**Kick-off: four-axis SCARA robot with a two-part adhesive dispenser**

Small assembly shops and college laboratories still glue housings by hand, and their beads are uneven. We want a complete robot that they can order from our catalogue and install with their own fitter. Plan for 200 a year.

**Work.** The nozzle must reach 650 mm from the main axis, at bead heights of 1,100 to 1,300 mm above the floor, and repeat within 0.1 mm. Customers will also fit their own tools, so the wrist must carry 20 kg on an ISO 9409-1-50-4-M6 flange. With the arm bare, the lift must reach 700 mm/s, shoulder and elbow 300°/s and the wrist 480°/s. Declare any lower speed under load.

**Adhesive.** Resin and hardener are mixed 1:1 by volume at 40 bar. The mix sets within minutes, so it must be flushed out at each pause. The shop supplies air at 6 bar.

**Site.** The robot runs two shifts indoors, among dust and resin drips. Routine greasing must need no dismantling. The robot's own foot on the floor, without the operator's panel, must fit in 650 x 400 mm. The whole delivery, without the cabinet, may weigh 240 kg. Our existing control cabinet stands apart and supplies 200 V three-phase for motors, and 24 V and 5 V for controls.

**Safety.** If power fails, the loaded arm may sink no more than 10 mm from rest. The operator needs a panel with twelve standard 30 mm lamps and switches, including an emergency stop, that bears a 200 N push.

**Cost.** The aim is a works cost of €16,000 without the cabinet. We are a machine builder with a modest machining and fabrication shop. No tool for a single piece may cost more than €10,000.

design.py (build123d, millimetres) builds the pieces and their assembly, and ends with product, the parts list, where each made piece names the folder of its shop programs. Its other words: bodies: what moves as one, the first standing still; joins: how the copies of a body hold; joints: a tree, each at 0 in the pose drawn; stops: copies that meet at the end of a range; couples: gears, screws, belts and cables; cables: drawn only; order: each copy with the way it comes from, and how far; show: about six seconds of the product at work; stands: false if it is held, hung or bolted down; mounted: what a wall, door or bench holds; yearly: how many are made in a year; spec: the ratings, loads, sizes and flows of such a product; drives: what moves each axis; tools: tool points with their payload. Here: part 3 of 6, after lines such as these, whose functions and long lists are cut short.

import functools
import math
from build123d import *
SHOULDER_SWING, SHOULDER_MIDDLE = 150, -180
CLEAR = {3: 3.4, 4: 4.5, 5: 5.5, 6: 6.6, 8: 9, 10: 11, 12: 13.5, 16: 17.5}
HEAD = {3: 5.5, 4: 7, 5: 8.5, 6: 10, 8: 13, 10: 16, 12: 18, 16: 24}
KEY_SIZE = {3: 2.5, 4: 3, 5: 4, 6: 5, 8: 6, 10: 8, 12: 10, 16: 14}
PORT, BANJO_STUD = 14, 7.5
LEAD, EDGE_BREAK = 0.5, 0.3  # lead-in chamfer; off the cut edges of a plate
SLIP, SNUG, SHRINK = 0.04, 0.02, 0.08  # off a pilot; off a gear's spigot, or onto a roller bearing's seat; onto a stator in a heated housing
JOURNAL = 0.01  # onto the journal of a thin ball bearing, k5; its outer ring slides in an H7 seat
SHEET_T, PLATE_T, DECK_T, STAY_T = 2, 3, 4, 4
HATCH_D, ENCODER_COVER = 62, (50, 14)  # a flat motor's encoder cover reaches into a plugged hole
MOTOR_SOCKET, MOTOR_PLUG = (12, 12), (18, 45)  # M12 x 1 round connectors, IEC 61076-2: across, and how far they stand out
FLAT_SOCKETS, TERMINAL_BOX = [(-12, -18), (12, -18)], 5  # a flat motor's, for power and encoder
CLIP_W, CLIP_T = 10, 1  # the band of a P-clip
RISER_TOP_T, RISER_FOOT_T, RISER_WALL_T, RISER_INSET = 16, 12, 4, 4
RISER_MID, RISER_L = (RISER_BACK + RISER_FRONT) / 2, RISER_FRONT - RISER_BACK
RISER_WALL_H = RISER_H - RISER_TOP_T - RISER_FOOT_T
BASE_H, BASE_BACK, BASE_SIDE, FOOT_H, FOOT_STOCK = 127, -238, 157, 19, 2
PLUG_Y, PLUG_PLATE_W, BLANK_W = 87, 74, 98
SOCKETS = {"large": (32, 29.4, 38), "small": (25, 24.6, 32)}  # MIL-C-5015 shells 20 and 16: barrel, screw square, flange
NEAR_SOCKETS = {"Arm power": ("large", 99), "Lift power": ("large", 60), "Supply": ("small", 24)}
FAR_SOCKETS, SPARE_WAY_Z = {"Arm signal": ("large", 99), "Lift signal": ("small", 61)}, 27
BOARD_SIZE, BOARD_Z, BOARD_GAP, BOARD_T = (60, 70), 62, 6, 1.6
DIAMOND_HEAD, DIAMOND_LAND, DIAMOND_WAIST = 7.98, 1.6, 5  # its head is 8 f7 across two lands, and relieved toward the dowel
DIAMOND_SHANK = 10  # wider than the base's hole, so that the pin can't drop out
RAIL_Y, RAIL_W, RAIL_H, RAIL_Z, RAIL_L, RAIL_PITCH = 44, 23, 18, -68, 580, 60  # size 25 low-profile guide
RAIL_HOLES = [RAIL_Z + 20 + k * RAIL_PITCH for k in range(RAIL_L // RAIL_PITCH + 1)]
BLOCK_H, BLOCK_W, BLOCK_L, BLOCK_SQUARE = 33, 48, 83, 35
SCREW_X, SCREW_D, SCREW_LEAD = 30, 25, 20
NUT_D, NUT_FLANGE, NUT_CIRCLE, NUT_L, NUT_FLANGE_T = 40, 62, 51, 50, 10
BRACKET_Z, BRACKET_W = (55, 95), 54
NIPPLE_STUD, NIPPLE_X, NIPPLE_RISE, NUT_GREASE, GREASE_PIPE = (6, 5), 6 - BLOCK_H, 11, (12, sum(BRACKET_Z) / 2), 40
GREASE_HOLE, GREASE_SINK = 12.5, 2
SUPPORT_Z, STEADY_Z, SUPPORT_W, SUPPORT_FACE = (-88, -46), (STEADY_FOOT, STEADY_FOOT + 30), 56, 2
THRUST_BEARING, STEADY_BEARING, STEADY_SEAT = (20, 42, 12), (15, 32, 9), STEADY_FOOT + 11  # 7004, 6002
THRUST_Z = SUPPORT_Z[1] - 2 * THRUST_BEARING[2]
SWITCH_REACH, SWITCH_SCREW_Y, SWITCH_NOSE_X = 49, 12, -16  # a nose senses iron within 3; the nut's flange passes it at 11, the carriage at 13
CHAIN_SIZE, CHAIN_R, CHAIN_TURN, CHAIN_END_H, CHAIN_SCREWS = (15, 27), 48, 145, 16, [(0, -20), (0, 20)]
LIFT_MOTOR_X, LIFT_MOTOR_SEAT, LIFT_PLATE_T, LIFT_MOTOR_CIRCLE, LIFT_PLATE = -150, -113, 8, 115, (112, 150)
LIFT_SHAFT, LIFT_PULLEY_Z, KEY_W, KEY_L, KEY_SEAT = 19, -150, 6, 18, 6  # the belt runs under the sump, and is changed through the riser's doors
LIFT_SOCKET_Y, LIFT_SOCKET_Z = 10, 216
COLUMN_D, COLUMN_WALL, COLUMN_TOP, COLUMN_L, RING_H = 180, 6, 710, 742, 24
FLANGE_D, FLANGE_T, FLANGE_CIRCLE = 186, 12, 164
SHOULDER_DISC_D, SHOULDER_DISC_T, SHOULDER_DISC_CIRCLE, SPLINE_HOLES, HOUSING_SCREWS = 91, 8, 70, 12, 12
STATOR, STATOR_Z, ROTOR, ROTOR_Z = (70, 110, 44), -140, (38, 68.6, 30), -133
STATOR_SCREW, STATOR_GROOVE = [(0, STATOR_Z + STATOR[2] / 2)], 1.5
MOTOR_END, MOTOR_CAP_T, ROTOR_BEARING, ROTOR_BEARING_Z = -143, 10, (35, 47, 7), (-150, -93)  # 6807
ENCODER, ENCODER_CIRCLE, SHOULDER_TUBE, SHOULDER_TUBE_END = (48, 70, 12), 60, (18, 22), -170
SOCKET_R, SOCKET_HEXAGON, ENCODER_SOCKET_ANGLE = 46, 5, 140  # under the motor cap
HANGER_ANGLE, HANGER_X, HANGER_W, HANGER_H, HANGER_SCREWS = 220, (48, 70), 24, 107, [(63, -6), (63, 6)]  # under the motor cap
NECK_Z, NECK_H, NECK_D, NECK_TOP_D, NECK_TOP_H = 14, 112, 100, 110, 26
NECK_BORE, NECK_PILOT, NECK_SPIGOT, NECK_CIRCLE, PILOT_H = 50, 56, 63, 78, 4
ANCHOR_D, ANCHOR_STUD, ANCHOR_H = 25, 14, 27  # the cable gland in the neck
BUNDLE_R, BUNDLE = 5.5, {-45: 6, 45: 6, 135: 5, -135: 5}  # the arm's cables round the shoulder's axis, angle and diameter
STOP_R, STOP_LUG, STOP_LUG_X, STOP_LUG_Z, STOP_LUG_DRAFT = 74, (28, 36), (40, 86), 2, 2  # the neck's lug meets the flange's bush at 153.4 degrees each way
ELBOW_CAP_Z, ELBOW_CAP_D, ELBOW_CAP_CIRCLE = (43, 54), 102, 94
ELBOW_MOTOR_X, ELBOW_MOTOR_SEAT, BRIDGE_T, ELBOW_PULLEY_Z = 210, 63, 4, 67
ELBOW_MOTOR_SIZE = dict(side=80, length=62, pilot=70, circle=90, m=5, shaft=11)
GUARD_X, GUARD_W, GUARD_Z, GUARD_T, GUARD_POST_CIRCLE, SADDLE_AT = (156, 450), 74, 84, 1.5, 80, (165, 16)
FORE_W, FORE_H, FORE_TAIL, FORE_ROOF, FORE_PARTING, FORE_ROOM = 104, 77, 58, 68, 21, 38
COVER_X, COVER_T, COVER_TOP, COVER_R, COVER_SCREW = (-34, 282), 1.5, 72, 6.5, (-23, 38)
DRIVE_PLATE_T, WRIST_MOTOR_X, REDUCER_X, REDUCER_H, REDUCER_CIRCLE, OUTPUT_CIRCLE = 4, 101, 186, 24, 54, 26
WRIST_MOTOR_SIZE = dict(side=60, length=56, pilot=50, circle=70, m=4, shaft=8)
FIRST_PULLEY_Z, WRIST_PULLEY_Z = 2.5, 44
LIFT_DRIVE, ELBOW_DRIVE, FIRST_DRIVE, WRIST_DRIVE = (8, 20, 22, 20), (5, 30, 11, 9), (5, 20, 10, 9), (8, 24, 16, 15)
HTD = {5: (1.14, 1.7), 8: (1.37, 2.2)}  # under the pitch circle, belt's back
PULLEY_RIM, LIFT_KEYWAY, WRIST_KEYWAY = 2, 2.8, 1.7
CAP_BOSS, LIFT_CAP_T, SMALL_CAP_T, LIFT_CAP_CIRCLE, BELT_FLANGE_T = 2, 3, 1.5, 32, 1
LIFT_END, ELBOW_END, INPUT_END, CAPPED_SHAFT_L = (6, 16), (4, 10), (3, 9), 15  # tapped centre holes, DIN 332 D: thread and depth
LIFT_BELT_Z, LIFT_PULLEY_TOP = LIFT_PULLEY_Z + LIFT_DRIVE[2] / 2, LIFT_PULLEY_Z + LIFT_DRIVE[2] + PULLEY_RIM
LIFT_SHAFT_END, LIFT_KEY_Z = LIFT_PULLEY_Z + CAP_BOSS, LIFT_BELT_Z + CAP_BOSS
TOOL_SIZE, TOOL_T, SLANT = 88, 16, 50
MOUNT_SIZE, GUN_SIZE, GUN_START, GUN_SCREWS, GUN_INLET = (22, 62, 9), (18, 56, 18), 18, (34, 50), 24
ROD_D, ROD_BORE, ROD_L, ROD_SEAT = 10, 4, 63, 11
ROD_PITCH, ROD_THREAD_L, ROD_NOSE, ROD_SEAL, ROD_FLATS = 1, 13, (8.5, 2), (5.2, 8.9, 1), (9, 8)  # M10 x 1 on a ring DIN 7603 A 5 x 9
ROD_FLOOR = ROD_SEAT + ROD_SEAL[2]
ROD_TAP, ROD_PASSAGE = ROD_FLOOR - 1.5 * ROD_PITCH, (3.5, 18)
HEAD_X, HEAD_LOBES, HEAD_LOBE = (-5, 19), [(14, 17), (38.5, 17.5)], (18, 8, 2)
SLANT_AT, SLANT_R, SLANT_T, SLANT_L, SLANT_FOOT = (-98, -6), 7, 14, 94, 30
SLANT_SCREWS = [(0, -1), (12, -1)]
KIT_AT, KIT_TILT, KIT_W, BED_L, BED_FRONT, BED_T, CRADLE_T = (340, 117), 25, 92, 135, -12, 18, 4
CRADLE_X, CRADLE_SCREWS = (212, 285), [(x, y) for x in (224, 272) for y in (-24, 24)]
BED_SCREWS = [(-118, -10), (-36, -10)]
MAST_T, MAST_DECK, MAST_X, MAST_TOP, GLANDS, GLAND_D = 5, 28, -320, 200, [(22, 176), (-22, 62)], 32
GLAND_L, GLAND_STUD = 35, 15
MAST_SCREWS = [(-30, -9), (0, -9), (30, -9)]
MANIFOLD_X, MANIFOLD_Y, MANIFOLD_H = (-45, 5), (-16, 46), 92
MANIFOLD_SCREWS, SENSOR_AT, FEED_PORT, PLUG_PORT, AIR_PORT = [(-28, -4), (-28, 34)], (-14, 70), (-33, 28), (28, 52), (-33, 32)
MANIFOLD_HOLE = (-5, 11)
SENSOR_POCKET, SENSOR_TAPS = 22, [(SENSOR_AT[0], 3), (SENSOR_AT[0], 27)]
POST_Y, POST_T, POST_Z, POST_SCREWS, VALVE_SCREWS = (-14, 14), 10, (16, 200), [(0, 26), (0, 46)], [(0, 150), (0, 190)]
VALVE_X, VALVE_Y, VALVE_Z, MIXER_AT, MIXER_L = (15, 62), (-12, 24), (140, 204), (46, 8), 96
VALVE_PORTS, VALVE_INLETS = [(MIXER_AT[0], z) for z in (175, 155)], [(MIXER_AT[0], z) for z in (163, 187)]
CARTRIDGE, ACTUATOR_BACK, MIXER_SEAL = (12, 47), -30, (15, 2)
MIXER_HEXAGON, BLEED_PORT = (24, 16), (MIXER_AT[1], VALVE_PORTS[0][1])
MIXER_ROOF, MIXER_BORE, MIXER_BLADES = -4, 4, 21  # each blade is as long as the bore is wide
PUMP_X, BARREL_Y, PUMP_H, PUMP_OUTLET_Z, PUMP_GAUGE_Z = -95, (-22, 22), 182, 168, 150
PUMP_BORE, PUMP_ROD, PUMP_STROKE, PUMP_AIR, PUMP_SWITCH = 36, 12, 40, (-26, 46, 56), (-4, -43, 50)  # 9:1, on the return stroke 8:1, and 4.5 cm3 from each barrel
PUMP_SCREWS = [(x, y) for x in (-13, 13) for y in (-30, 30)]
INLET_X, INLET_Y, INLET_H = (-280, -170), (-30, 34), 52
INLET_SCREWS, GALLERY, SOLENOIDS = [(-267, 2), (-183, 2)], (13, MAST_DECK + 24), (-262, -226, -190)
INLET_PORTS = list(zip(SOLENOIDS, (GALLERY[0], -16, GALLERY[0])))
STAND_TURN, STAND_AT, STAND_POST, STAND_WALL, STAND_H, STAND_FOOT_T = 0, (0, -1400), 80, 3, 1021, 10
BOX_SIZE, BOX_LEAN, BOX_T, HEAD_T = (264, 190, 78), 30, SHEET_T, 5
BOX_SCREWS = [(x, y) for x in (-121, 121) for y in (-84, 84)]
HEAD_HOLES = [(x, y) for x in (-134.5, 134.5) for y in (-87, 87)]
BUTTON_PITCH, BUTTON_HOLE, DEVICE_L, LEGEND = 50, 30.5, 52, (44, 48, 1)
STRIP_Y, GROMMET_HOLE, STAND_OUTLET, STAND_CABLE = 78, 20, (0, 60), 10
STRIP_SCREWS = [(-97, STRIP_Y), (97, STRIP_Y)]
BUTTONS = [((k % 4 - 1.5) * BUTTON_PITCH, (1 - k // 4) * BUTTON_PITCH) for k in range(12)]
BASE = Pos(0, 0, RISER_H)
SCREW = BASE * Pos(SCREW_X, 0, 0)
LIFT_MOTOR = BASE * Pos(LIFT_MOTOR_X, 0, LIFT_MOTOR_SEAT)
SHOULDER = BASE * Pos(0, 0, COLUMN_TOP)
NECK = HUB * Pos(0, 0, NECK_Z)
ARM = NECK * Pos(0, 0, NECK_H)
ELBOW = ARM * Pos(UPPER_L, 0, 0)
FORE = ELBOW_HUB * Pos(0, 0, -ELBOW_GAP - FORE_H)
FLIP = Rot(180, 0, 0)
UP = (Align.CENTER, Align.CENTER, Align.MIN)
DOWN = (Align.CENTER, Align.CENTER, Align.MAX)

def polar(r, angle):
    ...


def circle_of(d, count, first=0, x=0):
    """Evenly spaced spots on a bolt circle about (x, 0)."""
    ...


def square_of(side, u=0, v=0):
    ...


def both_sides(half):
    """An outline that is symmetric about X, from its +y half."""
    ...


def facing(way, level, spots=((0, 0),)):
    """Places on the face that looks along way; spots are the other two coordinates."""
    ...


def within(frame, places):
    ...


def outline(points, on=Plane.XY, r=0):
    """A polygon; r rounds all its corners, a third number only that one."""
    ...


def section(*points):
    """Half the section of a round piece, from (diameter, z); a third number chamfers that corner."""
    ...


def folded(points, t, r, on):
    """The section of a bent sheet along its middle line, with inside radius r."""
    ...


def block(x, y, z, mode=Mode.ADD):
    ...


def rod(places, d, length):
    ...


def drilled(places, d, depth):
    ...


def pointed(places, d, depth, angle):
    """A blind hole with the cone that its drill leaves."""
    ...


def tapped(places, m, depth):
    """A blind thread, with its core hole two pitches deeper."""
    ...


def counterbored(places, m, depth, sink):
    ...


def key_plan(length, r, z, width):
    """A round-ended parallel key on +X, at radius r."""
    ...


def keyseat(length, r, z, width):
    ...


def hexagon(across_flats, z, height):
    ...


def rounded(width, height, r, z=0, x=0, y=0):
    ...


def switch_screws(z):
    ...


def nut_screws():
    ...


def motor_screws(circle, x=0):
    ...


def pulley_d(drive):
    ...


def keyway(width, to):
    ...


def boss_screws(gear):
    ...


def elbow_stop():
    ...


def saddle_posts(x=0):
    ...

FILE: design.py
def slant_point(along):
    """A point of the slanting bracket in (y, z), from its foot."""
    return polar(along, 180 - SLANT)


def head_screws():
    return [(SLANT_T / 2, slant_point(SLANT_L)[0] + y) for y in (-1, 11)]


def make_slant_frame():
    r, (y, z) = SLANT_R, slant_point(SLANT_L)
    shift, lean = r / math.sin(math.radians(SLANT)), 1 / math.tan(math.radians(SLANT))
    rim = [(r * lean - shift, -r, 6), (SLANT_FOOT, -r, 1), (SLANT_FOOT, 4, 1), (20 - 4 * lean, 4, 4), (y + 20, z, 4), (y + 20, z + 8), (y - shift, z + 8), (y - shift, z, 3)]
    with BuildPart() as frame:
        extrude(outline(rim, Plane.YZ), SLANT_T)
        with BuildSketch(Plane.YZ):
            with Locations((6, 0)):
                SlotCenterPoint(slant_point(45), slant_point(72), 9)
        extrude(amount=SLANT_T, mode=Mode.SUBTRACT)
        drilled(facing("+X", SLANT_T, SLANT_SCREWS), 5, SLANT_T)
        tapped(facing("+Z", z + 8, head_screws()), 4, 8)
    return frame.part


def slant_rod():
    """Where the feed tube enters the head, looking up along it."""
    y, z = slant_point(SLANT_L)
    return Pos(SLANT_T / 2, y + 35, z + 2) * Rot(90 - SLANT, 0, 0)


def head_lobes():
    """Two rounded ribs on the head's front, which lie along the slant."""
    y, z = slant_point(SLANT_L)
    with BuildSketch(Plane.YZ.offset(HEAD_X[1])) as lobes:
        with Locations(*((y + u, z + v) for u, v in HEAD_LOBES)):
            SlotOverall(*HEAD_LOBE[:2], rotation=-SLANT)
    return lobes.sketch


def make_slant_head():
    y, z = slant_point(SLANT_L)
    seat = [(p.Y, p.Z) for p in ((slant_rod() * Pos(0, s, 0)).position for s in (-9, 23))]
    rim = [(y - 9, z + 8), (y + 22, z + 8, 3.2), seat[0], (*seat[1], 6), (y + 44, z + 26, 6), (y - 9, z + 26)]
    port = facing("+Z", z + 26, [(SLANT_T / 2, y + 23)])
    with BuildPart() as head:
        extrude(outline(rim, Plane.YZ.offset(HEAD_X[0])), HEAD_X[1] - HEAD_X[0])
        extrude(head_lobes(), HEAD_LOBE[2])
        counterbored(facing("+Z", z + 26, head_screws()), 4, 18, 5)
        drilled(port, 5, 6)
        pointed(port, 4.2, 12, 140)  # the material's way through the head
        drilled([slant_rod() * FLIP], ROD_D, ROD_TAP)
        drilled([slant_rod() * FLIP], ROD_D - ROD_PITCH, ROD_FLOOR)
        drilled([slant_rod() * FLIP], *ROD_PASSAGE)
    return head.part


def make_slant_rod():
    (nose, long), (flats, high), low = ROD_NOSE, ROD_FLATS, ROD_SEAT - ROD_L
    with BuildPart() as feed:
        revolve(section((ROD_BORE, low), (ROD_D, low), (ROD_D, ROD_SEAT - long - 0.75), (nose, ROD_SEAT - long), (nose, ROD_SEAT), (ROD_BORE, ROD_SEAT)), Axis.Z)
        tapped(facing("-Z", low), 5, 6)
        for s in (-1, 1):  # for a spanner
            block((-ROD_D, ROD_D), sorted((s * flats / 2, s * ROD_D)), (low, low + high), Mode.SUBTRACT)
    return feed.part


# ================================================================ dispenser
def on_forearm(x, z):
    """A point of the dispenser's side, in the forearm's (x, z)."""
    p = (Pos(KIT_AT[0], 0, KIT_AT[1]) * Rot(0, KIT_TILT, 0) * Pos(x, 0, z)).position
    return p.X, p.Z


def make_cradle():
    y, low = (KIT_W + CRADLE_T) / 2, FORE_H + CRADLE_T / 2
    x0, x1 = CRADLE_X
    top = on_forearm(-BED_L, -1)
    side = [(x0, FORE_H), (x1, FORE_H), (x1, FORE_H + 12), (*on_forearm(BED_FRONT, -14), 2), (*on_forearm(BED_FRONT, -1), 2), (*top, 2), (x0, top[1] - 8, 2)]
    with BuildPart() as cradle:
        extrude(folded([(-y, 200), (-y, low), (y, low), (y, 200)], CRADLE_T, CRADLE_T, Plane.YZ), 400, (1, 0, 0))
        extrude(outline(side, Plane.XZ), KIT_W, both=True, mode=Mode.INTERSECT)
        extrude(Plane.XZ * rounded(13, 19, 2, 0, x0 + 12, FORE_H + 48), KIT_W, both=True, mode=Mode.SUBTRACT)
        drilled(facing("+Y", KIT_W, [on_forearm(*s) for s in BED_SCREWS]), CLEAR[5], 2 * KIT_W)
        drilled(facing("-Z", FORE_H, CRADLE_SCREWS), CLEAR[6], CRADLE_T)
    return cradle.part


def make_bed():
    with BuildPart() as bed:
        block((-BED_L, BED_FRONT), (-KIT_W / 2, KIT_W / 2), (-BED_T, 0))
        for s, way in ((1, "+Y"), (-1, "-Y")):
            tapped(facing(way, s * KIT_W / 2, BED_SCREWS), 5, 10)
        tapped(facing("-X", -BED_L, MAST_SCREWS), 6, 14)
        drilled(facing("-Z", -BED_T, MANIFOLD_SCREWS), CLEAR[6], BED_T)
        drilled(facing("-Z", -BED_T, [(PUMP_X + x, y) for x, y in PUMP_SCREWS]), CLEAR[6], BED_T)
    return bed.part


def make_mast():
    x0, x1, deck, y = -BED_L - MAST_T / 2, MAST_X - MAST_T / 2, MAST_DECK - MAST_T / 2, KIT_W / 2
    with BuildPart() as mast:
        extrude(folded([(x0, -BED_T), (x0, deck), (x1, deck), (x1, MAST_TOP)], MAST_T, 6, Plane.XZ), y, both=True)
        extrude(outline([(-y - 1, 90), (-4, 140, 10), (-4, MAST_TOP + 1), (-y - 1, MAST_TOP + 1)], Plane.YZ.offset(MAST_X)), 2 * MAST_T, both=True, mode=Mode.SUBTRACT)
        drilled(facing("+X", MAST_X, GLANDS), GLAND_D + 0.5, MAST_T)
        drilled(facing("+X", -BED_L, MAST_SCREWS), CLEAR[6], MAST_T)
        drilled(facing("+Z", MAST_DECK, INLET_SCREWS), CLEAR[6], MAST_T)
    return mast.part


def make_manifold():
    x1, (y0, y1) = MANIFOLD_X[1], MANIFOLD_Y
    feed, outlet, spare = facing("+Z", MANIFOLD_H, [FEED_PORT]), facing("-Y", y0, [AIR_PORT]), facing("+X", x1, [PLUG_PORT])
    sensors, taps = facing("-Y", y0, [SENSOR_AT]) + facing("+Y", y1, [SENSOR_AT]), facing("+Z", MANIFOLD_H, SENSOR_TAPS)
    with BuildPart() as manifold:
        block(MANIFOLD_X, MANIFOLD_Y, (0, MANIFOLD_H))
        tapped(facing("-Z", 0, MANIFOLD_SCREWS), 6, 14)
        tapped(facing("+X", x1, POST_SCREWS), 6, 12)
        tapped(facing("+Y", y1, [MANIFOLD_HOLE]), 8, 12)
        tapped(feed + outlet + spare + sensors, PORT, 10)
        drilled(feed, 7, MANIFOLD_H - AIR_PORT[1] + 4)  # air galleries
        drilled(outlet, 7, FEED_PORT[1] - y0)
        drilled(spare, 7, x1 - FEED_PORT[0])
        drilled(sensors, 7, SENSOR_POCKET)
        tapped(taps, 5, 6)
        drilled(taps, 2.5, MANIFOLD_H - SENSOR_AT[1])
    return manifold.part


def make_valve_post():
    x = MANIFOLD_X[1]
    with BuildPart() as post:
        block((x, x + POST_T), POST_Y, POST_Z)
        counterbored(facing("+X", x + POST_T, POST_SCREWS), 6, POST_T, 6)
        drilled(facing("-X", x, VALVE_SCREWS), CLEAR[6], POST_T)
    return post.part


def make_valve_block():
    (y0, y1), (low, high), (seal, cord) = VALVE_Y, VALVE_Z, MIXER_SEAL
    top, bottom, inlets, purges = facing("+Z", high, [MIXER_AT]), facing("-Z", low, [MIXER_AT]), facing("-Y", y0, VALVE_INLETS), facing("+Y", y1, VALVE_PORTS)
    with BuildPart() as valve:
        block(VALVE_X, VALVE_Y, VALVE_Z)
        tapped(facing("-X", VALVE_X[0], VALVE_SCREWS), 6, 13)
        tapped(top + bottom + inlets, PORT, 10)
        drilled(top, CARTRIDGE[0], high - low)
        drilled(bottom, seal + 2 * cord, 0.75 * cord)
        drilled(inlets, 4.5, MIXER_AT[1] - y0)
        tapped(purges, 5, 6)
        drilled(purges, 2.5, y1 - MIXER_AT[1])
        bleed = facing("+X", VALVE_X[1], [BLEED_PORT])
        tapped(bleed, 5, 6)
        drilled(bleed, 2.5, VALVE_X[1] - MIXER_AT[0])
    return valve.part


def mixer_blank():
    end = -MIXER_L
    with BuildPart() as blank:
        revolve(section((7, 9), (PORT, 9, 1), (PORT, 2.5), (11.7, 2.5), (11.7, 0), (28, 0, 1), (28, -34, 1), (24, -36), (24, -58), (20, -60), (20, end, 1), (PORT, end), (PORT, end + 10), (12.5, end + 10), (12.5, MIXER_ROOF), (7, MIXER_ROOF + 1)), Axis.Z)
    return blank.part


def make_mixer():
    """The static mixer's housing, hanging from z = 0."""
    with BuildPart() as mixer:
        add(mixer_blank())
        with BuildSketch():
            Circle(MIXER_HEXAGON[0])
            RegularPolygon(MIXER_HEXAGON[0] / 2, 6, major_radius=False, mode=Mode.SUBTRACT)
        extrude(amount=-MIXER_HEXAGON[1], mode=Mode.SUBTRACT)
    return mixer.part


def make_inlet_block():
    top, (x0, x1), y1 = MAST_DECK + INLET_H, INLET_X, INLET_Y[1]
    valves, end = facing("+Z", top, INLET_PORTS), facing("-X", x0, [GALLERY])
    with BuildPart() as inlet:
        block(INLET_X, INLET_Y, (MAST_DECK, top))
        tapped(facing("-Z", MAST_DECK, INLET_SCREWS), 6, 14)
        tapped(valves + end, PORT, 10)
        tapped(facing("+Y", y1, solenoid_screws()), 3, 8)
        drilled(end, 11, SOLENOIDS[1] - x0 + 6)  # the air gallery joins the first two stations; the third has the solvent to itself
        drilled(valves, 7, top - GALLERY[1] + 3)
        for x, y in INLET_PORTS:
            drilled(facing("+Y", y1, [(x, GALLERY[1])]), 5.5, y1 - y)
    return inlet.part


def solenoid_screws():
    return [(x, GALLERY[1] + z) for x in SOLENOIDS for z in (-12, 12)]


# ================================================================ button stand
def stand_anchors():
    return [(x, y - 30) for x in (-80, 80) for y in (-60, 60)]


def make_stand_foot():
    with BuildPart() as foot:
        extrude(rounded(200, 160, 20, y=-30), STAND_FOOT_T)
        drilled(facing("+Z", STAND_FOOT_T, stand_anchors()), 13.5, STAND_FOOT_T)
        drilled(facing("+Z", STAND_FOOT_T), 40, STAND_FOOT_T)
    return foot.part


def make_stand_post():
    inner = STAND_POST - 2 * STAND_WALL
    with BuildPart() as post:
        extrude(rounded(STAND_POST, STAND_POST, 2 * STAND_WALL, STAND_FOOT_T), STAND_H + STAND_POST)
        extrude(rounded(inner, inner, STAND_WALL, STAND_FOOT_T), STAND_H + STAND_POST, mode=Mode.SUBTRACT)
        split(bisect_by=Plane(Pos(0, 0, STAND_H) * Rot(90 - BOX_LEAN, 0, 0)), keep=Keep.BOTTOM)
        drilled(facing("+Y", STAND_POST / 2, [STAND_OUTLET]), GROMMET_HOLE, STAND_WALL)  # the cable's way out
    return post.part


def make_stand_head():
    with BuildPart() as head:
        extrude(rounded(BOX_SIZE[0] + 16, BOX_SIZE[1], 4), HEAD_T)
        drilled(facing("+Z", HEAD_T, BOX_SCREWS), 5, HEAD_T)
        drilled(facing("+Z", HEAD_T, STRIP_SCREWS), 4, HEAD_T)
        drilled(facing("+Z", HEAD_T, HEAD_HOLES), CLEAR[4], HEAD_T)
        drilled(facing("+Z", HEAD_T), 64, HEAD_T)
    return head.part


def make_button_box():
    wide, high, deep = BOX_SIZE
    x, y, t, relief = (wide - BOX_T) / 2 - 2, (high - BOX_T) / 2 - 1, BOX_T, 2 * BOX_T
    with BuildPart() as box:
        extrude(folded([(-x, deep), (-x, t / 2), (x, t / 2), (x, deep)], t, t, Plane.XZ), y - relief + t / 2, both=True)
        extrude(folded([(-y, deep), (-y, t / 2), (y, t / 2), (y, deep)], t, t, Plane.YZ), x - relief + t / 2, both=True)
        drilled(facing("+Z", t, BOX_SCREWS), CLEAR[5], t)
        drilled(facing("+Z", t, STRIP_SCREWS), CLEAR[4], t)
        drilled(facing("+Z", t), GROMMET_HOLE, t)
    return box.part


def make_faceplate():
    with BuildPart() as plate:
        extrude(rounded(*BOX_SIZE[:2], 3), -SHEET_T)
        drilled(facing("+Z", 0, BUTTONS), BUTTON_HOLE, SHEET_T)
        drilled(facing("+Z", 0, BOX_SCREWS), CLEAR[5], SHEET_T)
    return plate.part


# ================================================================ bought parts
@functools.cache
def screw(kind, m, length):
    """A screw with its bearing face on z = 0; set and countersunk screws have their top there."""
    tip = [(0, -length), (m, -length, min(0.12 * m, 0.6))]
    head, top = {"ISO4762": ([(m, 0), (HEAD[m], 0), (HEAD[m], m, 0.08 * m), (0, m)], m),
                 "ISO7380": ([(m, 0), (1.9 * m, 0), (1.9 * m, 0.1 * m), (1.55 * m, 0.35 * m), (0.8 * m, 0.55 * m), (0, 0.55 * m)], 0.55 * m),
                 "ISO10642": ([(m, -0.62 * m), (2.24 * m, 0), (0, 0)], 0),
                 "ISO4026": ([(m, 0), (0, 0)], 0)}[kind]
    key = {"ISO4762": KEY_SIZE[m], "ISO4026": m / 2}.get(kind, 0.62 * m)
    with BuildPart() as part:
        revolve(section(*tip, *head), Axis.Z)
        with BuildSketch(Plane.XY.offset(top)):
            RegularPolygon(key / 2, 6, major_radius=False)
        extrude(amount=-0.45 * m, mode=Mode.SUBTRACT)
    return part.part


def turned(*points):
    with BuildPart() as part:
        revolve(section(*points), Axis.Z)
    return part.part


def ring(bore, outside, width):
    return turned((bore, 0), (outside, 0), (outside, width), (bore, width))


def dowel(d, length):
    return turned((0, 0), (d, 0, 0.6), (d, length, 0.6), (0, length))

def diamond_pin(d, length):
    """The upper half is a round shank, which is pressed in just under flush; the head below it bears only on its two lands, which look along X."""
    half, lands = length / 2 + LEAD, [(DIAMOND_HEAD / 2, DIAMOND_LAND / 2), (-DIAMOND_HEAD / 2, DIAMOND_LAND / 2)]
    with BuildPart() as pin:
        revolve(section((0, 0), (DIAMOND_HEAD, 0, 0.6), (DIAMOND_HEAD, half), (DIAMOND_SHANK, half), (DIAMOND_SHANK, length, 0.6), (0, length)), Axis.Z)
        for s in (-1, 1):
            relief = [lands[0], (0, DIAMOND_WAIST / 2), lands[1], (-d, d), (d, d)]
            extrude(outline([(x, s * y) for x, y in relief]), half, (0, 0, 1), mode=Mode.SUBTRACT)
    return pin.part


def raceway(d, width):
    """Where a bearing's rings meet at diameter d; the rolling elements are a bead on the inner ring"""
    return [(d, 0), (d, width / 3), (d + 2, width / 3), (d + 2, 2 * width / 3), (d, 2 * width / 3), (d, width)]


def inner_ring(size, split=0.32):
    bore, outside, width = size
    return turned((bore, width), (bore, 0), *raceway(bore + split * (outside - bore), width))


def outer_ring(size, split=0.32):
    bore, outside, width = size
    return turned((outside, width), (outside, 0), *raceway(bore + split * (outside - bore) + 0.2, width))


def lip_seal(size):
    """Drawn as fitted: it is sold oversize on its rim and undersize on its lip."""
    bore, outside, width = size
    wall = (outside - bore) / 4
    return turned((bore, 0), (outside, 0), (outside, width), (bore + wall, width), (bore + wall, width / 3), (bore, width / 3))


def locknut(bore, outside, t, face):
    with BuildPart() as nut:
        revolve(section((bore, 0), (face, 0), (face, 0.6), (outside, 0.6), (outside, t, LEAD), (bore, t)), Axis.Z)
        with PolarLocations(outside / 2, 4):
            Box(4, 4, 3 * t, mode=Mode.SUBTRACT)
    return nut.part


def parallel_key(length, r, z, width, height):
    with BuildPart() as key:
        extrude(key_plan(length, r, z, width), height)
    return key.part


def belt(drive, span):
    """A toothed belt about z = 0, from the origin along X."""
    with BuildPart() as band:
        with BuildSketch():
            with Locations((span / 2, 0)):
                SlotCenterToCenter(abs(span), pulley_d(drive) + 2 * HTD[drive[0]][1])
                SlotCenterToCenter(abs(span), pulley_d(drive), mode=Mode.SUBTRACT)
        extrude(amount=drive[3] / 2, both=True)
    return band.part


def motor_body(side, corner, length):
    half = side / 2
    extrude(outline(both_sides([(-half, half - corner), (corner - half, half), (half - corner, half), (half, half - corner)])), length)


def lift_sockets():
    return facing("-Y", -LIFT_SOCKET_Y, [(0, LIFT_SOCKET_Z)]) + facing("+Y", LIFT_SOCKET_Y, [(0, LIFT_SOCKET_Z)])


def flat_sockets(side):
    return facing("-X", -side / 2 - TERMINAL_BOX, FLAT_SOCKETS)


def motor_plug():
    """Its contacts are crimped to the cable, and click into it once the cable has been drawn in."""
    (thread, socket), (d, end) = MOTOR_SOCKET, MOTOR_PLUG
    return turned((thread, 3), (d, 3, 1), (d, 16, 1), (d - 3, 16), (d - 3, 18), (d, 18, 1), (d, end - 8), (d - 5, end), (0, end), (0, socket), (thread, socket))


def motor_socket():
    with BuildPart() as part:
        stud()
        hexagon(17, 0, SOCKET_HEXAGON)
        rod(facing("+Z", SOCKET_HEXAGON), *MOTOR_SOCKET)
    return part.part


def cable_gland():
    """The cables are laid into the slits of its rubber insert, and its cap nut squeezes that onto them."""
    with BuildPart() as part:
        revolve(section((19, -ANCHOR_STUD, 1), (ANCHOR_D, -ANCHOR_STUD, LEAD), (ANCHOR_D, ANCHOR_H, 2), (0, ANCHOR_H), (0, 12), (19, 12)), Axis.Z)
        for z, high in ((0, 5), (9, 13)):
            with BuildSketch(Plane.XY.offset(z)):
                RegularPolygon(15, 6, major_radius=False)
                Circle(ANCHOR_D / 2 - 1, mode=Mode.SUBTRACT)
            extrude(amount=high)
        for angle, d in BUNDLE.items():
            drilled(facing("+Z", ANCHOR_H, [polar(BUNDLE_R, angle)]), d, ANCHOR_H)
    return part.part


def lift_motor():
    with BuildPart() as motor:
        extrude(rounded(100, 100, 8), 11)
        motor_body(100, 29, 150)
        revolve(section((0, -3), (95, -3), (95, 0), (92, 0), (92, 178, 2), (72, 178), (72, 205, 5), (0, 205)), Axis.Z)
        block((-18, 18), (-LIFT_SOCKET_Y, LIFT_SOCKET_Y), (205, LIFT_SOCKET_Z + 9))
        rod(lift_sockets(), *MOTOR_SOCKET)
        rod(facing("-X", -18, [(0, LIFT_SOCKET_Z)]), 10, 10)  # the brake's keyed plug
        drilled(facing("+Z", 11, motor_screws(LIFT_MOTOR_CIRCLE)), CLEAR[8], 11)
        drilled(facing("-Z", -3), 22.1, 60)
    return motor.part


def lift_motor_shaft():
    end = LIFT_SHAFT_END - LIFT_MOTOR_SEAT
    with BuildPart() as shaft:
        revolve(section((0, end), (LIFT_SHAFT - 0.01, end, LEAD), (LIFT_SHAFT - 0.01, -4), (22, -4), (22, 56.9), (0, 56.9)), Axis.Z)
        keyseat(KEY_L, KEY_SEAT, LIFT_KEY_Z - LIFT_MOTOR_SEAT, KEY_W)
        drilled(facing("-Z", end), *LIFT_END)
    return shaft.part


def flat_motor(side, length, pilot, circle, m, shaft):
    """A flat servo motor behind z = 0, with its encoder inside the rear cover and a keyed socket for each of its two cables."""
    cover, deep = ENCODER_COVER
    with BuildPart() as motor:
        motor_body(side, 4, deep - length)
        revolve(section((0, -length), (cover, -length, 2), (cover, deep - length), (pilot - 1, deep - length), (pilot - 1, 0), (pilot, 0), (pilot, 3), (0, 3)), Axis.Z)
        block((-side / 2 - TERMINAL_BOX, -side / 2), (-21, 21), (-27, -9))
        rod(flat_sockets(side), *MOTOR_SOCKET)
        drilled(facing("+Z", 0, motor_screws(circle)), m, 2 * m)
        drilled(facing("+Z", 3), shaft + 2.1, 28)
    return motor.part


def hatch_plug(wall):
    """It sits in a wall behind z = 0."""
    return turned((HATCH_D - 4, -wall - 2), (HATCH_D - 1, -wall - 2), (HATCH_D + 1.6, -wall), (HATCH_D, -wall), (HATCH_D, 0), (HATCH_D + 5, 0), (HATCH_D + 5, 1.8, 1), (0, 1.8), (0, 0.8), (HATCH_D - 4, 0.8))


def stator():
    bore, outside, length = STATOR
    with BuildPart() as part:
        add(ring(bore, outside + SHRINK, length))
        block((-3.1, 3.1), (outside / 2 - STATOR_GROOVE, outside), (0, length), Mode.SUBTRACT)  # the set screw keys it
    return part.part


def chain_end():
    """Its flange lies on z = 0; the chain's last link is pinned inside it, and the cables are tied to it."""
    high, wide = CHAIN_SIZE
    with BuildPart() as end:
        with BuildSketch():
            SlotCenterToCenter(2 * CHAIN_SCREWS[1][1], 9, rotation=90)
        extrude(amount=3)
        Box(high + 3, wide + 4, CHAIN_END_H, align=UP)
        Box(high, wide, CHAIN_END_H, align=UP, mode=Mode.SUBTRACT)
        drilled(facing("+Z", 3, CHAIN_SCREWS), CLEAR[4], 3)
    return end.part


def cable_saddle():
    with BuildPart() as saddle:
        extrude(rounded(10, 2 * SADDLE_AT[1] + 10, 2), 1.5)
        block((-5, 5), (-8, 8), (0, 6.5))
        block((-5, 5), (-5.2, 5.2), (0, 5), Mode.SUBTRACT)
        drilled(facing("+Z", 1.5, saddle_posts(SADDLE_AT[0])), CLEAR[4], 1.5)
    return saddle.part


def clip_eye(d):
    """The middle of a P-clip's loop, from the seat of its screw; the cable runs along Y."""
    return -(d + CLIP_W) / 2 - CLIP_T, 0, d / 2 + CLIP_T


def p_clip(d):
    (x, _, z), half = clip_eye(d), CLIP_W / 2
    with BuildPart() as clip:
        block((x, half), (-half, half), (0, 2 * CLIP_T))
        rod(facing("+Y", -half, [(x, z)]), d + 2 * CLIP_T, CLIP_W)
        drilled(facing("+Y", half, [(x, z)]), d, CLIP_W)
        drilled(facing("+Z", 2 * CLIP_T), CLEAR[4], 2 * CLIP_T)
    return clip.part


def flatted_shaft(d, length, inside, end=None):
    with BuildPart() as shaft:
        revolve(section((0, -inside), (d + 2, -inside), (d + 2, 3), (d - 0.01, 3), (d - 0.01, length, LEAD), (0, length)), Axis.Z)
        block((d / 2 - 1, d), (-d, d), (6, length), Mode.SUBTRACT)
        if end:
            drilled(facing("+Z", length), *end)
    return shaft.part


def circular_spline(gear):
    with BuildPart() as part:
        add(ring(gear["cup"] + 0.2, gear["ring"] - 0.01, gear["ring_t"]))
        drilled(facing("-Z", 0, circle_of(gear["ring_circle"], SPLINE_HOLES)), CLEAR[gear["screw"]], gear["ring_t"])
    return part.part


def flexspline(gear):
    cup, boss = gear["cup"], gear["boss_circle"] + HEAD[gear["boss_screw"]] + 2
    with BuildPart() as part:
        revolve(section((gear["bore"], 0), (cup, 0), (cup, gear["cup_l"]), (cup - 2, gear["cup_l"]), (cup - 2, 1), (boss, 1), (boss, gear["boss_t"]), (gear["bore"], gear["boss_t"])), Axis.Z)
        drilled(facing("-Z", 0, boss_screws(gear)), CLEAR[gear["boss_screw"]], gear["boss_t"])
    return part.part


def wave_generator(gear, key_width, keyway_depth):
    with BuildPart() as part:
        add(ring(gear["wave"], gear["cup"] - 2.2, gear["wave_t"]))
        keyway(key_width, gear["wave"] / 2 + keyway_depth)
    return part.part


def encoder_socket():
    return facing("-Z", 0, [polar(SOCKET_R, ENCODER_SOCKET_ANGLE)])


def encoder_body():
    bore, outside, t = ENCODER
    with BuildPart() as body:
        add(ring(bore, outside, t))
        with PolarLocations(SOCKET_R - 2, 1, ENCODER_SOCKET_ANGLE):
            Box(22, 18, t, align=UP)
        rod(encoder_socket(), *MOTOR_SOCKET)
        counterbored(facing("-Z", 0, circle_of(ENCODER_CIRCLE, 3)), 3, t, 3)
    return body.part


def reducer_case():
    with BuildPart() as case:
        revolve(section((10.1, -3), (30, -3), (30, 0), (62, 0), (62, REDUCER_H - 2, 1), (40.1, REDUCER_H - 2), (40.1, 10), (10.1, 10)), Axis.Z)
        drilled(facing("-Z", 0, motor_screws(REDUCER_CIRCLE)), 4, 9)
    return case.part


def reducer_output():
    with BuildPart() as output:
        revolve(section((0, 10.1), (40, 10.1), (40, REDUCER_H), (11.98, REDUCER_H), (11.98, REDUCER_H + 3), (0, REDUCER_H + 3)), Axis.Z)
        drilled(facing("+Z", REDUCER_H, circle_of(OUTPUT_CIRCLE, 6)), 4, 10)
    return output.part


def rail_section(grow):
    half = RAIL_W / 2 + grow
    return both_sides([(0, half), (-8, half), (-10, half - 2), (-13, half - 2), (-15, half), (-RAIL_H - grow, half)])


def rail():
    with BuildPart() as part:
        extrude(outline(rail_section(0), Plane.XY.offset(RAIL_Z)), RAIL_L)
        counterbored(facing("-X", -RAIL_H, [(0, z) for z in RAIL_HOLES]), 6, RAIL_H, 9)
    return part.part


def guide_block():
    with BuildPart() as part:
        block((-BLOCK_H, -7), (-BLOCK_W / 2, BLOCK_W / 2), (-30, 30))
        block((1 - BLOCK_H, -7), (1 - BLOCK_W / 2, BLOCK_W / 2 - 1), (-BLOCK_L / 2, BLOCK_L / 2))
        extrude(outline(rail_section(0.04)), BLOCK_L, both=True, mode=Mode.SUBTRACT)
        drilled(facing("-X", -BLOCK_H, square_of(BLOCK_SQUARE)), 6, 10)
        drilled(facing("+Z", BLOCK_L / 2, [(NIPPLE_X, 0)]), NIPPLE_STUD[0], 8)
    return part.part


def funnel_head(length):
    """The end of a grease nipple that a pointed nozzle is pressed into."""
    return turned((0, 0), (6.5, 0), (6.5, length), (5, length), (2, length - 1.5), (0, length - 1.5))


def block_nipple():
    """Its mouth looks along +X."""
    with BuildPart() as part:
        stud(*NIPPLE_STUD)
        hexagon(9, 0, NIPPLE_RISE + 4)
        add(facing("+X", 0, [(0, NIPPLE_RISE)])[0] * funnel_head(13))
    return part.part


def nut_nipple():
    with BuildPart() as part:
        stud(*NIPPLE_STUD)
        hexagon(7, 0, GREASE_PIPE)
        add(funnel_head(GREASE_PIPE + 4))
    return part.part


def grease_cap():
    """It lies in its countersink, under the face that the wiper runs on."""
    head = GREASE_HOLE + 2 * (GREASE_SINK - LEAD)
    return turned((0, -COLUMN_WALL), (GREASE_HOLE, -COLUMN_WALL, LEAD), (GREASE_HOLE, -GREASE_SINK), (head, -LEAD), (0, -LEAD))


def ball_screw():
    journal, top, low = THRUST_BEARING[0] + JOURNAL, STEADY_BEARING[0] + JOURNAL, LIFT_SHAFT_END
    with BuildPart() as part:
        revolve(section((0, low), (LIFT_SHAFT - 0.01, low, LEAD), (LIFT_SHAFT - 0.01, THRUST_Z - 12), (journal, THRUST_Z - 12), (journal, SUPPORT_Z[1]), (SCREW_D, SUPPORT_Z[1]), (SCREW_D, STEADY_SEAT - 10), (19, STEADY_SEAT - 10), (19, STEADY_SEAT), (top, STEADY_SEAT), (top, STEADY_SEAT + 11, LEAD), (0, STEADY_SEAT + 11)), Axis.Z)
        keyseat(KEY_L, KEY_SEAT, LIFT_KEY_Z, KEY_W)
        drilled(facing("-Z", low), *LIFT_END)
    return part.part


def ball_nut():
    with BuildPart() as nut:
        revolve(section((SCREW_D + 0.1, -NUT_FLANGE_T), (NUT_FLANGE, -NUT_FLANGE_T), (NUT_FLANGE, 0), (NUT_D - 0.02, 0), (NUT_D - 0.02, NUT_L), (SCREW_D + 0.1, NUT_L)), Axis.Z)
        Box(2 * NUT_FLANGE, 48, 4 * NUT_L, mode=Mode.INTERSECT)
        level = NUT_GREASE[1] - BRACKET_Z[0]
        add(Pos(0, 0, level - 2.5) * ring(NUT_D - 2, NUT_D, 5), mode=Mode.SUBTRACT)  # grease groove, and its hole to the balls
        drilled(facing("-X", -NUT_D / 2, [(0, level)]), 3, NUT_D / 2)
        drilled(facing("+Z", 0, nut_screws()), CLEAR[6], NUT_FLANGE_T)
    return nut.part


def overtravel_switch():
    """It opens as its nose comes to the hole in the nut's bracket, and stays open inside it."""
    nose = SWITCH_NOSE_X - SUPPORT_FACE
    with BuildPart() as switch:
        block((-14, 0), (-18, 18), (-8, 8))
        block((nose - 6, 0), (-6, 6), (-8, 8))
        rod([Pos(nose, 0, 8)], 8, SWITCH_REACH - 8)
        counterbored(facing("-X", -14, switch_screws(0)), 3, 14, 7)
    return switch.part


def cable_bush(d, ways):
    with BuildPart() as bush:
        Cylinder(d / 2, 20)
        for spot, bore in ways:
            drilled(facing("+Z", 10, [spot]), bore, 20)
    return bush.part


def earth_lug():
    with BuildPart() as lug:
        add(ring(6.4, 11, 1))
        block((-2.5, 2.5), (4, 12), (0, 1))
        rod(facing("+Y", 10, [(0, 2.8)]), 5.4, 8)
    return lug.part


def eye_bolt():
    with BuildPart() as eye:
        revolve(section((0, -17), (10, -17, 0.6), (10, 0), (20, 0), (16, 8), (0, 8)), Axis.Z)
        with Locations((0, 0, 21)):
            Torus(16, 4, rotation=(90, 0, 0))
    return eye.part


def socket(size):
    barrel, square, flange = SOCKETS[size]
    with BuildPart() as part:
        extrude(rounded(flange, flange, 4), 2.5)
        revolve(section((0, -14), (barrel - 3, -14), (barrel - 3, 0), (barrel - 4, 0), (barrel - 4, 18), (barrel - 8, 18), (barrel - 8, 6), (0, 6)), Axis.Z)
        drilled(facing("+Z", 2.5, square_of(square)), CLEAR[3], 2.5)
    return part.part


def plug(size):
    """A straight plug with coupling nut, back shell, cable clamp and bushing."""
    d = SOCKETS[size][0]
    with BuildPart() as part:
        revolve(section((d - 4, 7), (d + 4, 7, 1), (d + 4, 24, 1), (d - 2, 24), (d - 2, 30), (d + 1, 30), (d + 1, 38, 1), (d - 4, 38), (d - 6, 46), (d - 6, 54), (d - 12, 54), (d - 14, 84), (0, 84), (0, 18), (d - 4, 18)), Axis.Z)
        block((-d / 2 - 1, d / 2 + 1), (-5, 5), (46, 54))
    return part.part


def bumper():
    return turned((0, -7), (6, -7, LEAD), (6, 0), (22, 0), (22, 3), (16, 3), (14, 9, 2), (0, 9))


def spacer(m, across_flats, length, stud=0):
    with BuildPart() as part:
        hexagon(across_flats, 0, length)
        if stud:
            Cylinder(m / 2, stud, align=DOWN)
        drilled(facing("+Z", length), m, min(length - 1, 2.5 * m))
    return part.part


def gun():
    wide, long, high = GUN_SIZE
    with BuildPart() as part:
        block((-wide / 2, wide / 2), (GUN_START, GUN_START + long), (-high, 0))
        with Locations(Pos(0, GUN_START - 6, -high / 2) * Rot(-90, 0, 0)):
            add(turned((0, -8), (16, -8, 1), (16, 0), (10, 0), (10, 8), (13, 8), (13, long + 11), (8, long + 11), (8, long + 18), (4, long + 26), (2, long + 26), (2, long + 38), (0, long + 38)))
        rod(facing("+X", wide / 2, [(GUN_INLET, -high / 2)]), 8, 10)
        rod(facing("-Z", -high, [(0, sum(GUN_SCREWS) / 2)]), 3.5, 7)
        rod(facing("-Z", -high - 7, [(0, sum(GUN_SCREWS) / 2)]), 7, 4)
        drilled(facing("+X", wide / 2, [(sum(GUN_SCREWS) / 2, -high / 3)]), 3, 2)  # weep hole
        drilled(facing("+Z", 0, [(0, y) for y in GUN_SCREWS]), CLEAR[4], high)
    return part.part


def stud(d=PORT, length=9):
    Cylinder(d / 2, length, align=DOWN)


def union(nuts):
    """A straight hose end behind so many hexagons."""
    with BuildPart() as part:
        stud()
        Cylinder(7.5, 16 * nuts, align=UP)
        for k in range(nuts):
            hexagon(19, 16 * k, 10)
        rod([Pos(0, 0, 16 * nuts - 2)], 18, 22)
    return part.part


def elbow_fitting(thread, locknut=False):
    """Its hose leaves along +X, 20 above the seat."""
    with BuildPart() as part:
        stud(length=thread)
        if locknut:
            hexagon(19, 0, 7)
        else:
            Cylinder(9.5, 7, align=UP)
        Cylinder(7.5, 12, align=UP)
        extrude(rounded(19, 19, 4, 11), 18)
        with Locations(Pos(0, 0, 20) * Rot(0, 90, 0)):
            Cylinder(7, 16, align=UP)
            with Locations((0, 0, 14)):
                with BuildSketch(mode=Mode.PRIVATE) as nut:
                    RegularPolygon(11, 6)
        extrude(Plane((14, 0, 20), (0, 1, 0), (1, 0, 0)) * nut.sketch, 11)
        rod(facing("+X", 25, [(0, 20)]), 16, 16)
    return part.part


def banjo_elbow():
    """Only its hollow screw turns, by a key from above."""
    with BuildPart() as part:
        add(elbow_fitting(BANJO_STUD))
        rod(facing("+Z", 29), 18, 5)
        with BuildSketch(Plane.XY.offset(34)):
            RegularPolygon(4, 6, major_radius=False)
        extrude(amount=-5, mode=Mode.SUBTRACT)
    return part.part


def thin_nut():
    with BuildPart() as nut:
        hexagon(21, 0, 7)
        drilled(facing("+Z", 7), PORT, 7)
    return nut.part


def o_ring(bore, cord):
    with BuildPart() as part:
        Torus((bore + cord) / 2, cord / 2)
    return part.part


def mixing_element():
    """A sleeve with crossed blades, hanging from z = 0."""
    length = MIXER_BLADES * MIXER_BORE
    with BuildPart() as part:
        Cylinder(6.2, length, align=DOWN)
        drilled(facing("+Z", 0), MIXER_BORE, length)
        for k in range(MIXER_BLADES):
            with Locations(Pos(0, 0, -MIXER_BORE * k) * Rot(0, 0, 90 * k)):
                Box(MIXER_BORE + 1, 0.5, MIXER_BORE, align=DOWN)
    return part.part


def bleed_plug():
    with BuildPart() as part:
        stud(5, 4)
        hexagon(11, 0, 5)
    return part.part


def port_plug(length=9):
    with BuildPart() as part:
        stud(length=length)
        hexagon(19, 0, 8)
    return part.part


def pressure_sensor():
    with BuildPart() as part:
        stud()
        hexagon(17, 0, 8)
        revolve(section((0, 8), (11, 8), (11, 26), (13, 26, 1), (13, 34, 1), (9, 35), (9, 42), (13, 43, 1), (13, 51, 1), (0, 51)), Axis.Z)
    return part.part


def tube_fitting():
    with BuildPart() as part:
        stud(5, 4)
        hexagon(9, 0, 6)
        revolve(section((0, 6), (8, 6), (8, 10), (10, 10), (10, 20, 1), (0, 20)), Axis.Z)
    return part.part


def ball_valve():
    with BuildPart() as part:
        stud()
        hexagon(22, 0, 34)
        rod(facing("+Y", 8, [(0, 17)]), 10, 11)
        block((-4, 26), (17, 19), (13, 21))
        drilled(facing("+Z", 34), PORT, 10)
    return part.part


def metering_pump():
    """Two equal barrels on one foot. A yoke ties their rods together, so each stroke displaces as much resin as hardener.
    They deliver both ways, and the air valve behind the cylinders reverses them at each end."""
    wide, plate = BARREL_Y[1] - BARREL_Y[0] + 42, PUMP_STROKE + 32
    gap, (x, y, z) = (plate + 8, plate + 16 + PUMP_STROKE), PUMP_AIR
    with BuildPart() as part:
        extrude(rounded(42, wide, 4), 16)
        extrude(rounded(42, wide, 4, plate), 8)
        extrude(rounded(18, wide - 22, 8, gap[0] + PUMP_STROKE / 2), 8)
        block((x - 8, -14), (BARREL_Y[0], y - 10), (z - 14, z + 14))
        rod(facing("+Y", y - 10, [(x, z)]), 10, 10)
        x, y, z = PUMP_SWITCH
        block((x, -x), (y - 3, y + 5), (z - 4, z + 16))
        for y in BARREL_Y:
            rod(facing("+Z", 0, [(0, y)]), PUMP_BORE + 2, plate)
            rod(facing("+Z", gap[0], square_of(30, 0, y)), 6, gap[1] - gap[0])
            rod(facing("+Z", gap[0], [(0, y)]), PUMP_ROD, gap[1] - gap[0])
            extrude(rounded(42, 42, 6, gap[1], y=y), PUMP_H - gap[1])
            rod(facing("+X", 21, [(y, PUMP_OUTLET_Z)]), 12, 10)
            rod(facing("+X", 21, [(y, PUMP_GAUGE_Z)]), 8, 8)
            drilled(facing("+Z", PUMP_H, [(0, y)]), PORT, 10)
        drilled(facing("-Z", 0, PUMP_SCREWS), 6, 14)
    return part.part


def actuator_port():
    return facing("-X", ACTUATOR_BACK, [(0, 23)])


def valve_actuator():
    """A cartridge valve under its air cylinder; its nose has a groove at the level of each port that it serves."""
    nose, length = CARTRIDGE
    with BuildPart() as part:
        stud()
        Cylinder((nose - SLIP) / 2, length, align=DOWN)
        for _, z in (*VALVE_INLETS, VALVE_PORTS[0]):
            add(Pos(0, 0, z - VALVE_Z[1] - 2.5) * ring(nose - 3, nose + 1, 5), mode=Mode.SUBTRACT)
        Cylinder(13, 12, align=UP)
        block((ACTUATOR_BACK, 24), (-15, 15), (12, 42))
        block((ACTUATOR_BACK - 1, 25), (-16, 16), (34, 36))
        drilled(facing("+Y", 15, [(-14, 23), (10, 23)]), 4, 3)
        drilled(actuator_port(), PORT, 10)
    return part.part


def solenoid_valve():
    """It is fed through its sealed foot on y = 0, and delivers by the nipple on top."""
    with BuildPart() as part:
        block((-11, 11), (0, 18), (4, 44))
        block((-9, 9), (18, 40), (17, 31))
        rod(facing("+Z", 44, [(0, 10)]), 12, 26)
        drilled(facing("-Y", 0, [(0, 12), (0, 36)]), CLEAR[3], 18)
    return part.part


def closing_plug(d, flange):
    return turned((0, -5), (d, -5, LEAD), (d, 0), *([(flange, 0), (flange, 2, 1), (0, 2)] if flange else [(0, 0)]))


def conduit_gland():
    """Its collar lies on a wall at z = 0, and a claw in its mouth locks behind the conduit's ribs."""
    with BuildPart() as part:
        revolve(section((0, -GLAND_STUD), (GLAND_D, -GLAND_STUD, LEAD), (GLAND_D, 0), (38, 0), (38, GLAND_L, 2), (0, GLAND_L)), Axis.Z)
        hexagon(41, 0, 7)
        drilled(facing("+Z", GLAND_L), 25, GLAND_L + GLAND_STUD)
    return part.part


def gland_nut(d, across_flats, t):
    with BuildPart() as part:
        hexagon(across_flats, 0, t)
        drilled(facing("+Z", t), d, t)
    return part.part


def panel_device(head):
    """A 30 mm device from behind the faceplate: a lamp's lens, a flush button or a selector."""
    crown = {"lamp": [(29, 10), (29, 26, 5), (0, 26)], "button": [(26, 10), (26, 13, 1), (0, 13)], "selector": [(27, 10), (27, 14), (0, 14)]}[head]
    with BuildPart() as part:
        revolve(section((0, -18), (36, -18), (36, -SHEET_T), (30, -SHEET_T), (30, 10), *crown), Axis.Z)
        block((-18, 18), (-15, 15), (-DEVICE_L, -18))
        if head == "selector":
            with Locations((0, 0, 14)):
                Box(26, 6, 12, align=UP, rotation=(0, 0, -45))
    return part.part


def ring_nut():
    with BuildPart() as part:
        with BuildSketch():
            RegularPolygon(19, 8, rotation=22.5)
        extrude(amount=4)
        Cylinder(17, 10, align=UP)
        drilled(facing("+Z", 10), 30, 10)
    return part.part


def legend_plate():
    wide, high, t = LEGEND
    with BuildPart() as plate:
        extrude(rounded(wide, high, 2, y=5), t)
        drilled(facing("+Z", t), BUTTON_HOLE, t)
    return plate.part


def mushroom_button():
    """It goes in from the front, and its ring nut sits behind the faceplate."""
    with BuildPart() as part:
        revolve(section((0, -18), (30, -18), (30, 0), (36, 0), (36, 9, 1), (24, 9), (24, 18), (37, 18), (37, 23), (32, 27), (20, 29.5), (0, 30)), Axis.Z)
        block((-11, 11), (-9, 9), (-DEVICE_L, -18))
    return part.part


def grommet(t, bore=STAND_CABLE):
    """For a hole of 20 in a wall behind z = 0."""
    return turned((bore, 1.5, 1.5), (23, 1.5, 0.5), (23, 0), (GROMMET_HOLE, 0), (GROMMET_HOLE, -t), (23, -t), (23, -t - 1.5, 0.5), (bore, -t - 1.5))


def terminal_strip():
    with BuildPart() as part:
        block((-90, 90), (STRIP_Y - 8, STRIP_Y + 8), (0, 16))
        block((-104, 104), (STRIP_Y - 8, STRIP_Y + 8), (0, 4))
        drilled(facing("+Z", 4, STRIP_SCREWS), CLEAR[4], 4)
    return part.part

# ================================================================ where the copies stand
RISER = Pos(RISER_MID, 0, RISER_FOOT_T + RISER_WALL_H / 2)
DOOR_X = RISER_L / 2 - RISER_INSET
REAR = BASE * Pos(BASE_BACK, 0, 0)
BOARD = REAR * Pos(BOARD_GAP, 0, BOARD_Z) * Plane.YZ.location
CONNECTORS = {name: (size, REAR * facing("-X", -PLATE_T, [(s * PLUG_Y, z)])[0]) for s, row in ((-1, NEAR_SOCKETS), (1, FAR_SOCKETS)) for name, (size, z) in row.items()}
KEYED_SCREW = SCREW * Rot(0, 0, 180)
SCREW_PULLEY = KEYED_SCREW * Pos(0, 0, LIFT_PULLEY_TOP) * FLIP
MOTOR_PULLEY = BASE * Pos(LIFT_MOTOR_X, 0, LIFT_PULLEY_TOP) * FLIP
SCREW_PULLEY_CAP, MOTOR_PULLEY_CAP = (at * Pos(0, 0, PULLEY_RIM + LIFT_DRIVE[2] + LIFT_CAP_T) * FLIP for at in (SCREW_PULLEY, MOTOR_PULLEY))
RETAINER = SHOULDER * Pos(0, 0, ROTOR_BEARING_Z[0] + ROTOR_BEARING[2])
SHOULDER_ENCODER = SHOULDER * Pos(0, 0, MOTOR_END - MOTOR_CAP_T - ENCODER[2])
SHOULDER_SOCKET = SHOULDER * Pos(-SOCKET_R, 0, MOTOR_END - MOTOR_CAP_T) * FLIP
HANGER = SHOULDER * Pos(0, 0, MOTOR_END - MOTOR_CAP_T) * Rot(0, 0, HANGER_ANGLE)
ANCHOR = NECK * Pos(0, 0, NECK_H + PILOT_H)
ELBOW_MOTOR = ARM * Pos(ELBOW_MOTOR_X, 0, ELBOW_MOTOR_SEAT)
ELBOW_BELT_Z = ELBOW_PULLEY_Z + PULLEY_RIM + ELBOW_DRIVE[2] / 2
ELBOW_PULLEY = ELBOW * Pos(0, 0, ELBOW_PULLEY_Z)
ELBOW_MOTOR_PULLEY = ARM * Pos(ELBOW_MOTOR_X, 0, ELBOW_PULLEY_Z)
ELBOW_PULLEY_CAP = ELBOW_MOTOR_PULLEY * Pos(0, 0, PULLEY_RIM + ELBOW_DRIVE[2] + SMALL_CAP_T) * FLIP
GUARD = ARM * Pos(0, 0, GUARD_Z + GUARD_T)
GUARD_POST_L, SADDLE_POST_L = GUARD_Z - ELBOW_CAP_Z[1], GUARD_Z - ELBOW_MOTOR_SEAT - BRIDGE_T
SHOULDER_BUSH = SHOULDER * Pos(*polar(STOP_R, SHOULDER_MIDDLE), FLANGE_T)
ELBOW_BUSH = ARM * Pos(*elbow_stop()[0], 1) * FLIP
TRAIN = FORE * Pos(0, 0, FORE_PARTING)
WRIST_MOTOR, REDUCER = TRAIN * Pos(WRIST_MOTOR_X, 0, 0) * FLIP, TRAIN * Pos(REDUCER_X, 0, 0)
FIRST_BELT_Z, WRIST_BELT_Z = FIRST_PULLEY_Z + PULLEY_RIM + FIRST_DRIVE[3] / 2, WRIST_PULLEY_Z + PULLEY_RIM + WRIST_DRIVE[2] / 2
WRIST_MOTOR_PULLEY = FORE * Pos(WRIST_MOTOR_X, 0, FIRST_PULLEY_Z)
INPUT_PULLEY = FORE * Pos(REDUCER_X, 0, FIRST_BELT_Z + FIRST_DRIVE[2] / 2 + PULLEY_RIM) * FLIP
INPUT_PULLEY_CAP = INPUT_PULLEY * Pos(0, 0, PULLEY_RIM + FIRST_DRIVE[2] + SMALL_CAP_T) * FLIP
REDUCER_PULLEY = REDUCER * Pos(0, 0, REDUCER_H + BELT_FLANGE_T + WRIST_DRIVE[2] + PULLEY_RIM) * FLIP
MOTOR_SOCKETS = {  # axis: body, and the sockets of power and encoder
    "Lift": ("base", within(LIFT_MOTOR, lift_sockets())),
    "Shoulder": ("column", [SHOULDER_SOCKET * Pos(0, 0, SOCKET_HEXAGON), *within(SHOULDER_ENCODER, encoder_socket())]),
    "Elbow": ("upper arm", within(ELBOW_MOTOR, flat_sockets(ELBOW_MOTOR_SIZE["side"]))),
    "Wrist": ("forearm", within(WRIST_MOTOR, flat_sockets(WRIST_MOTOR_SIZE["side"]))),
}
MOTOR_PLUGS = {f"{axis} {kind} plug": (body, at) for axis, (body, sockets) in MOTOR_SOCKETS.items() for kind, at in zip(("motor", "encoder"), sockets)}
POST_L = FORE_PARTING - DRIVE_PLATE_T - COVER_T
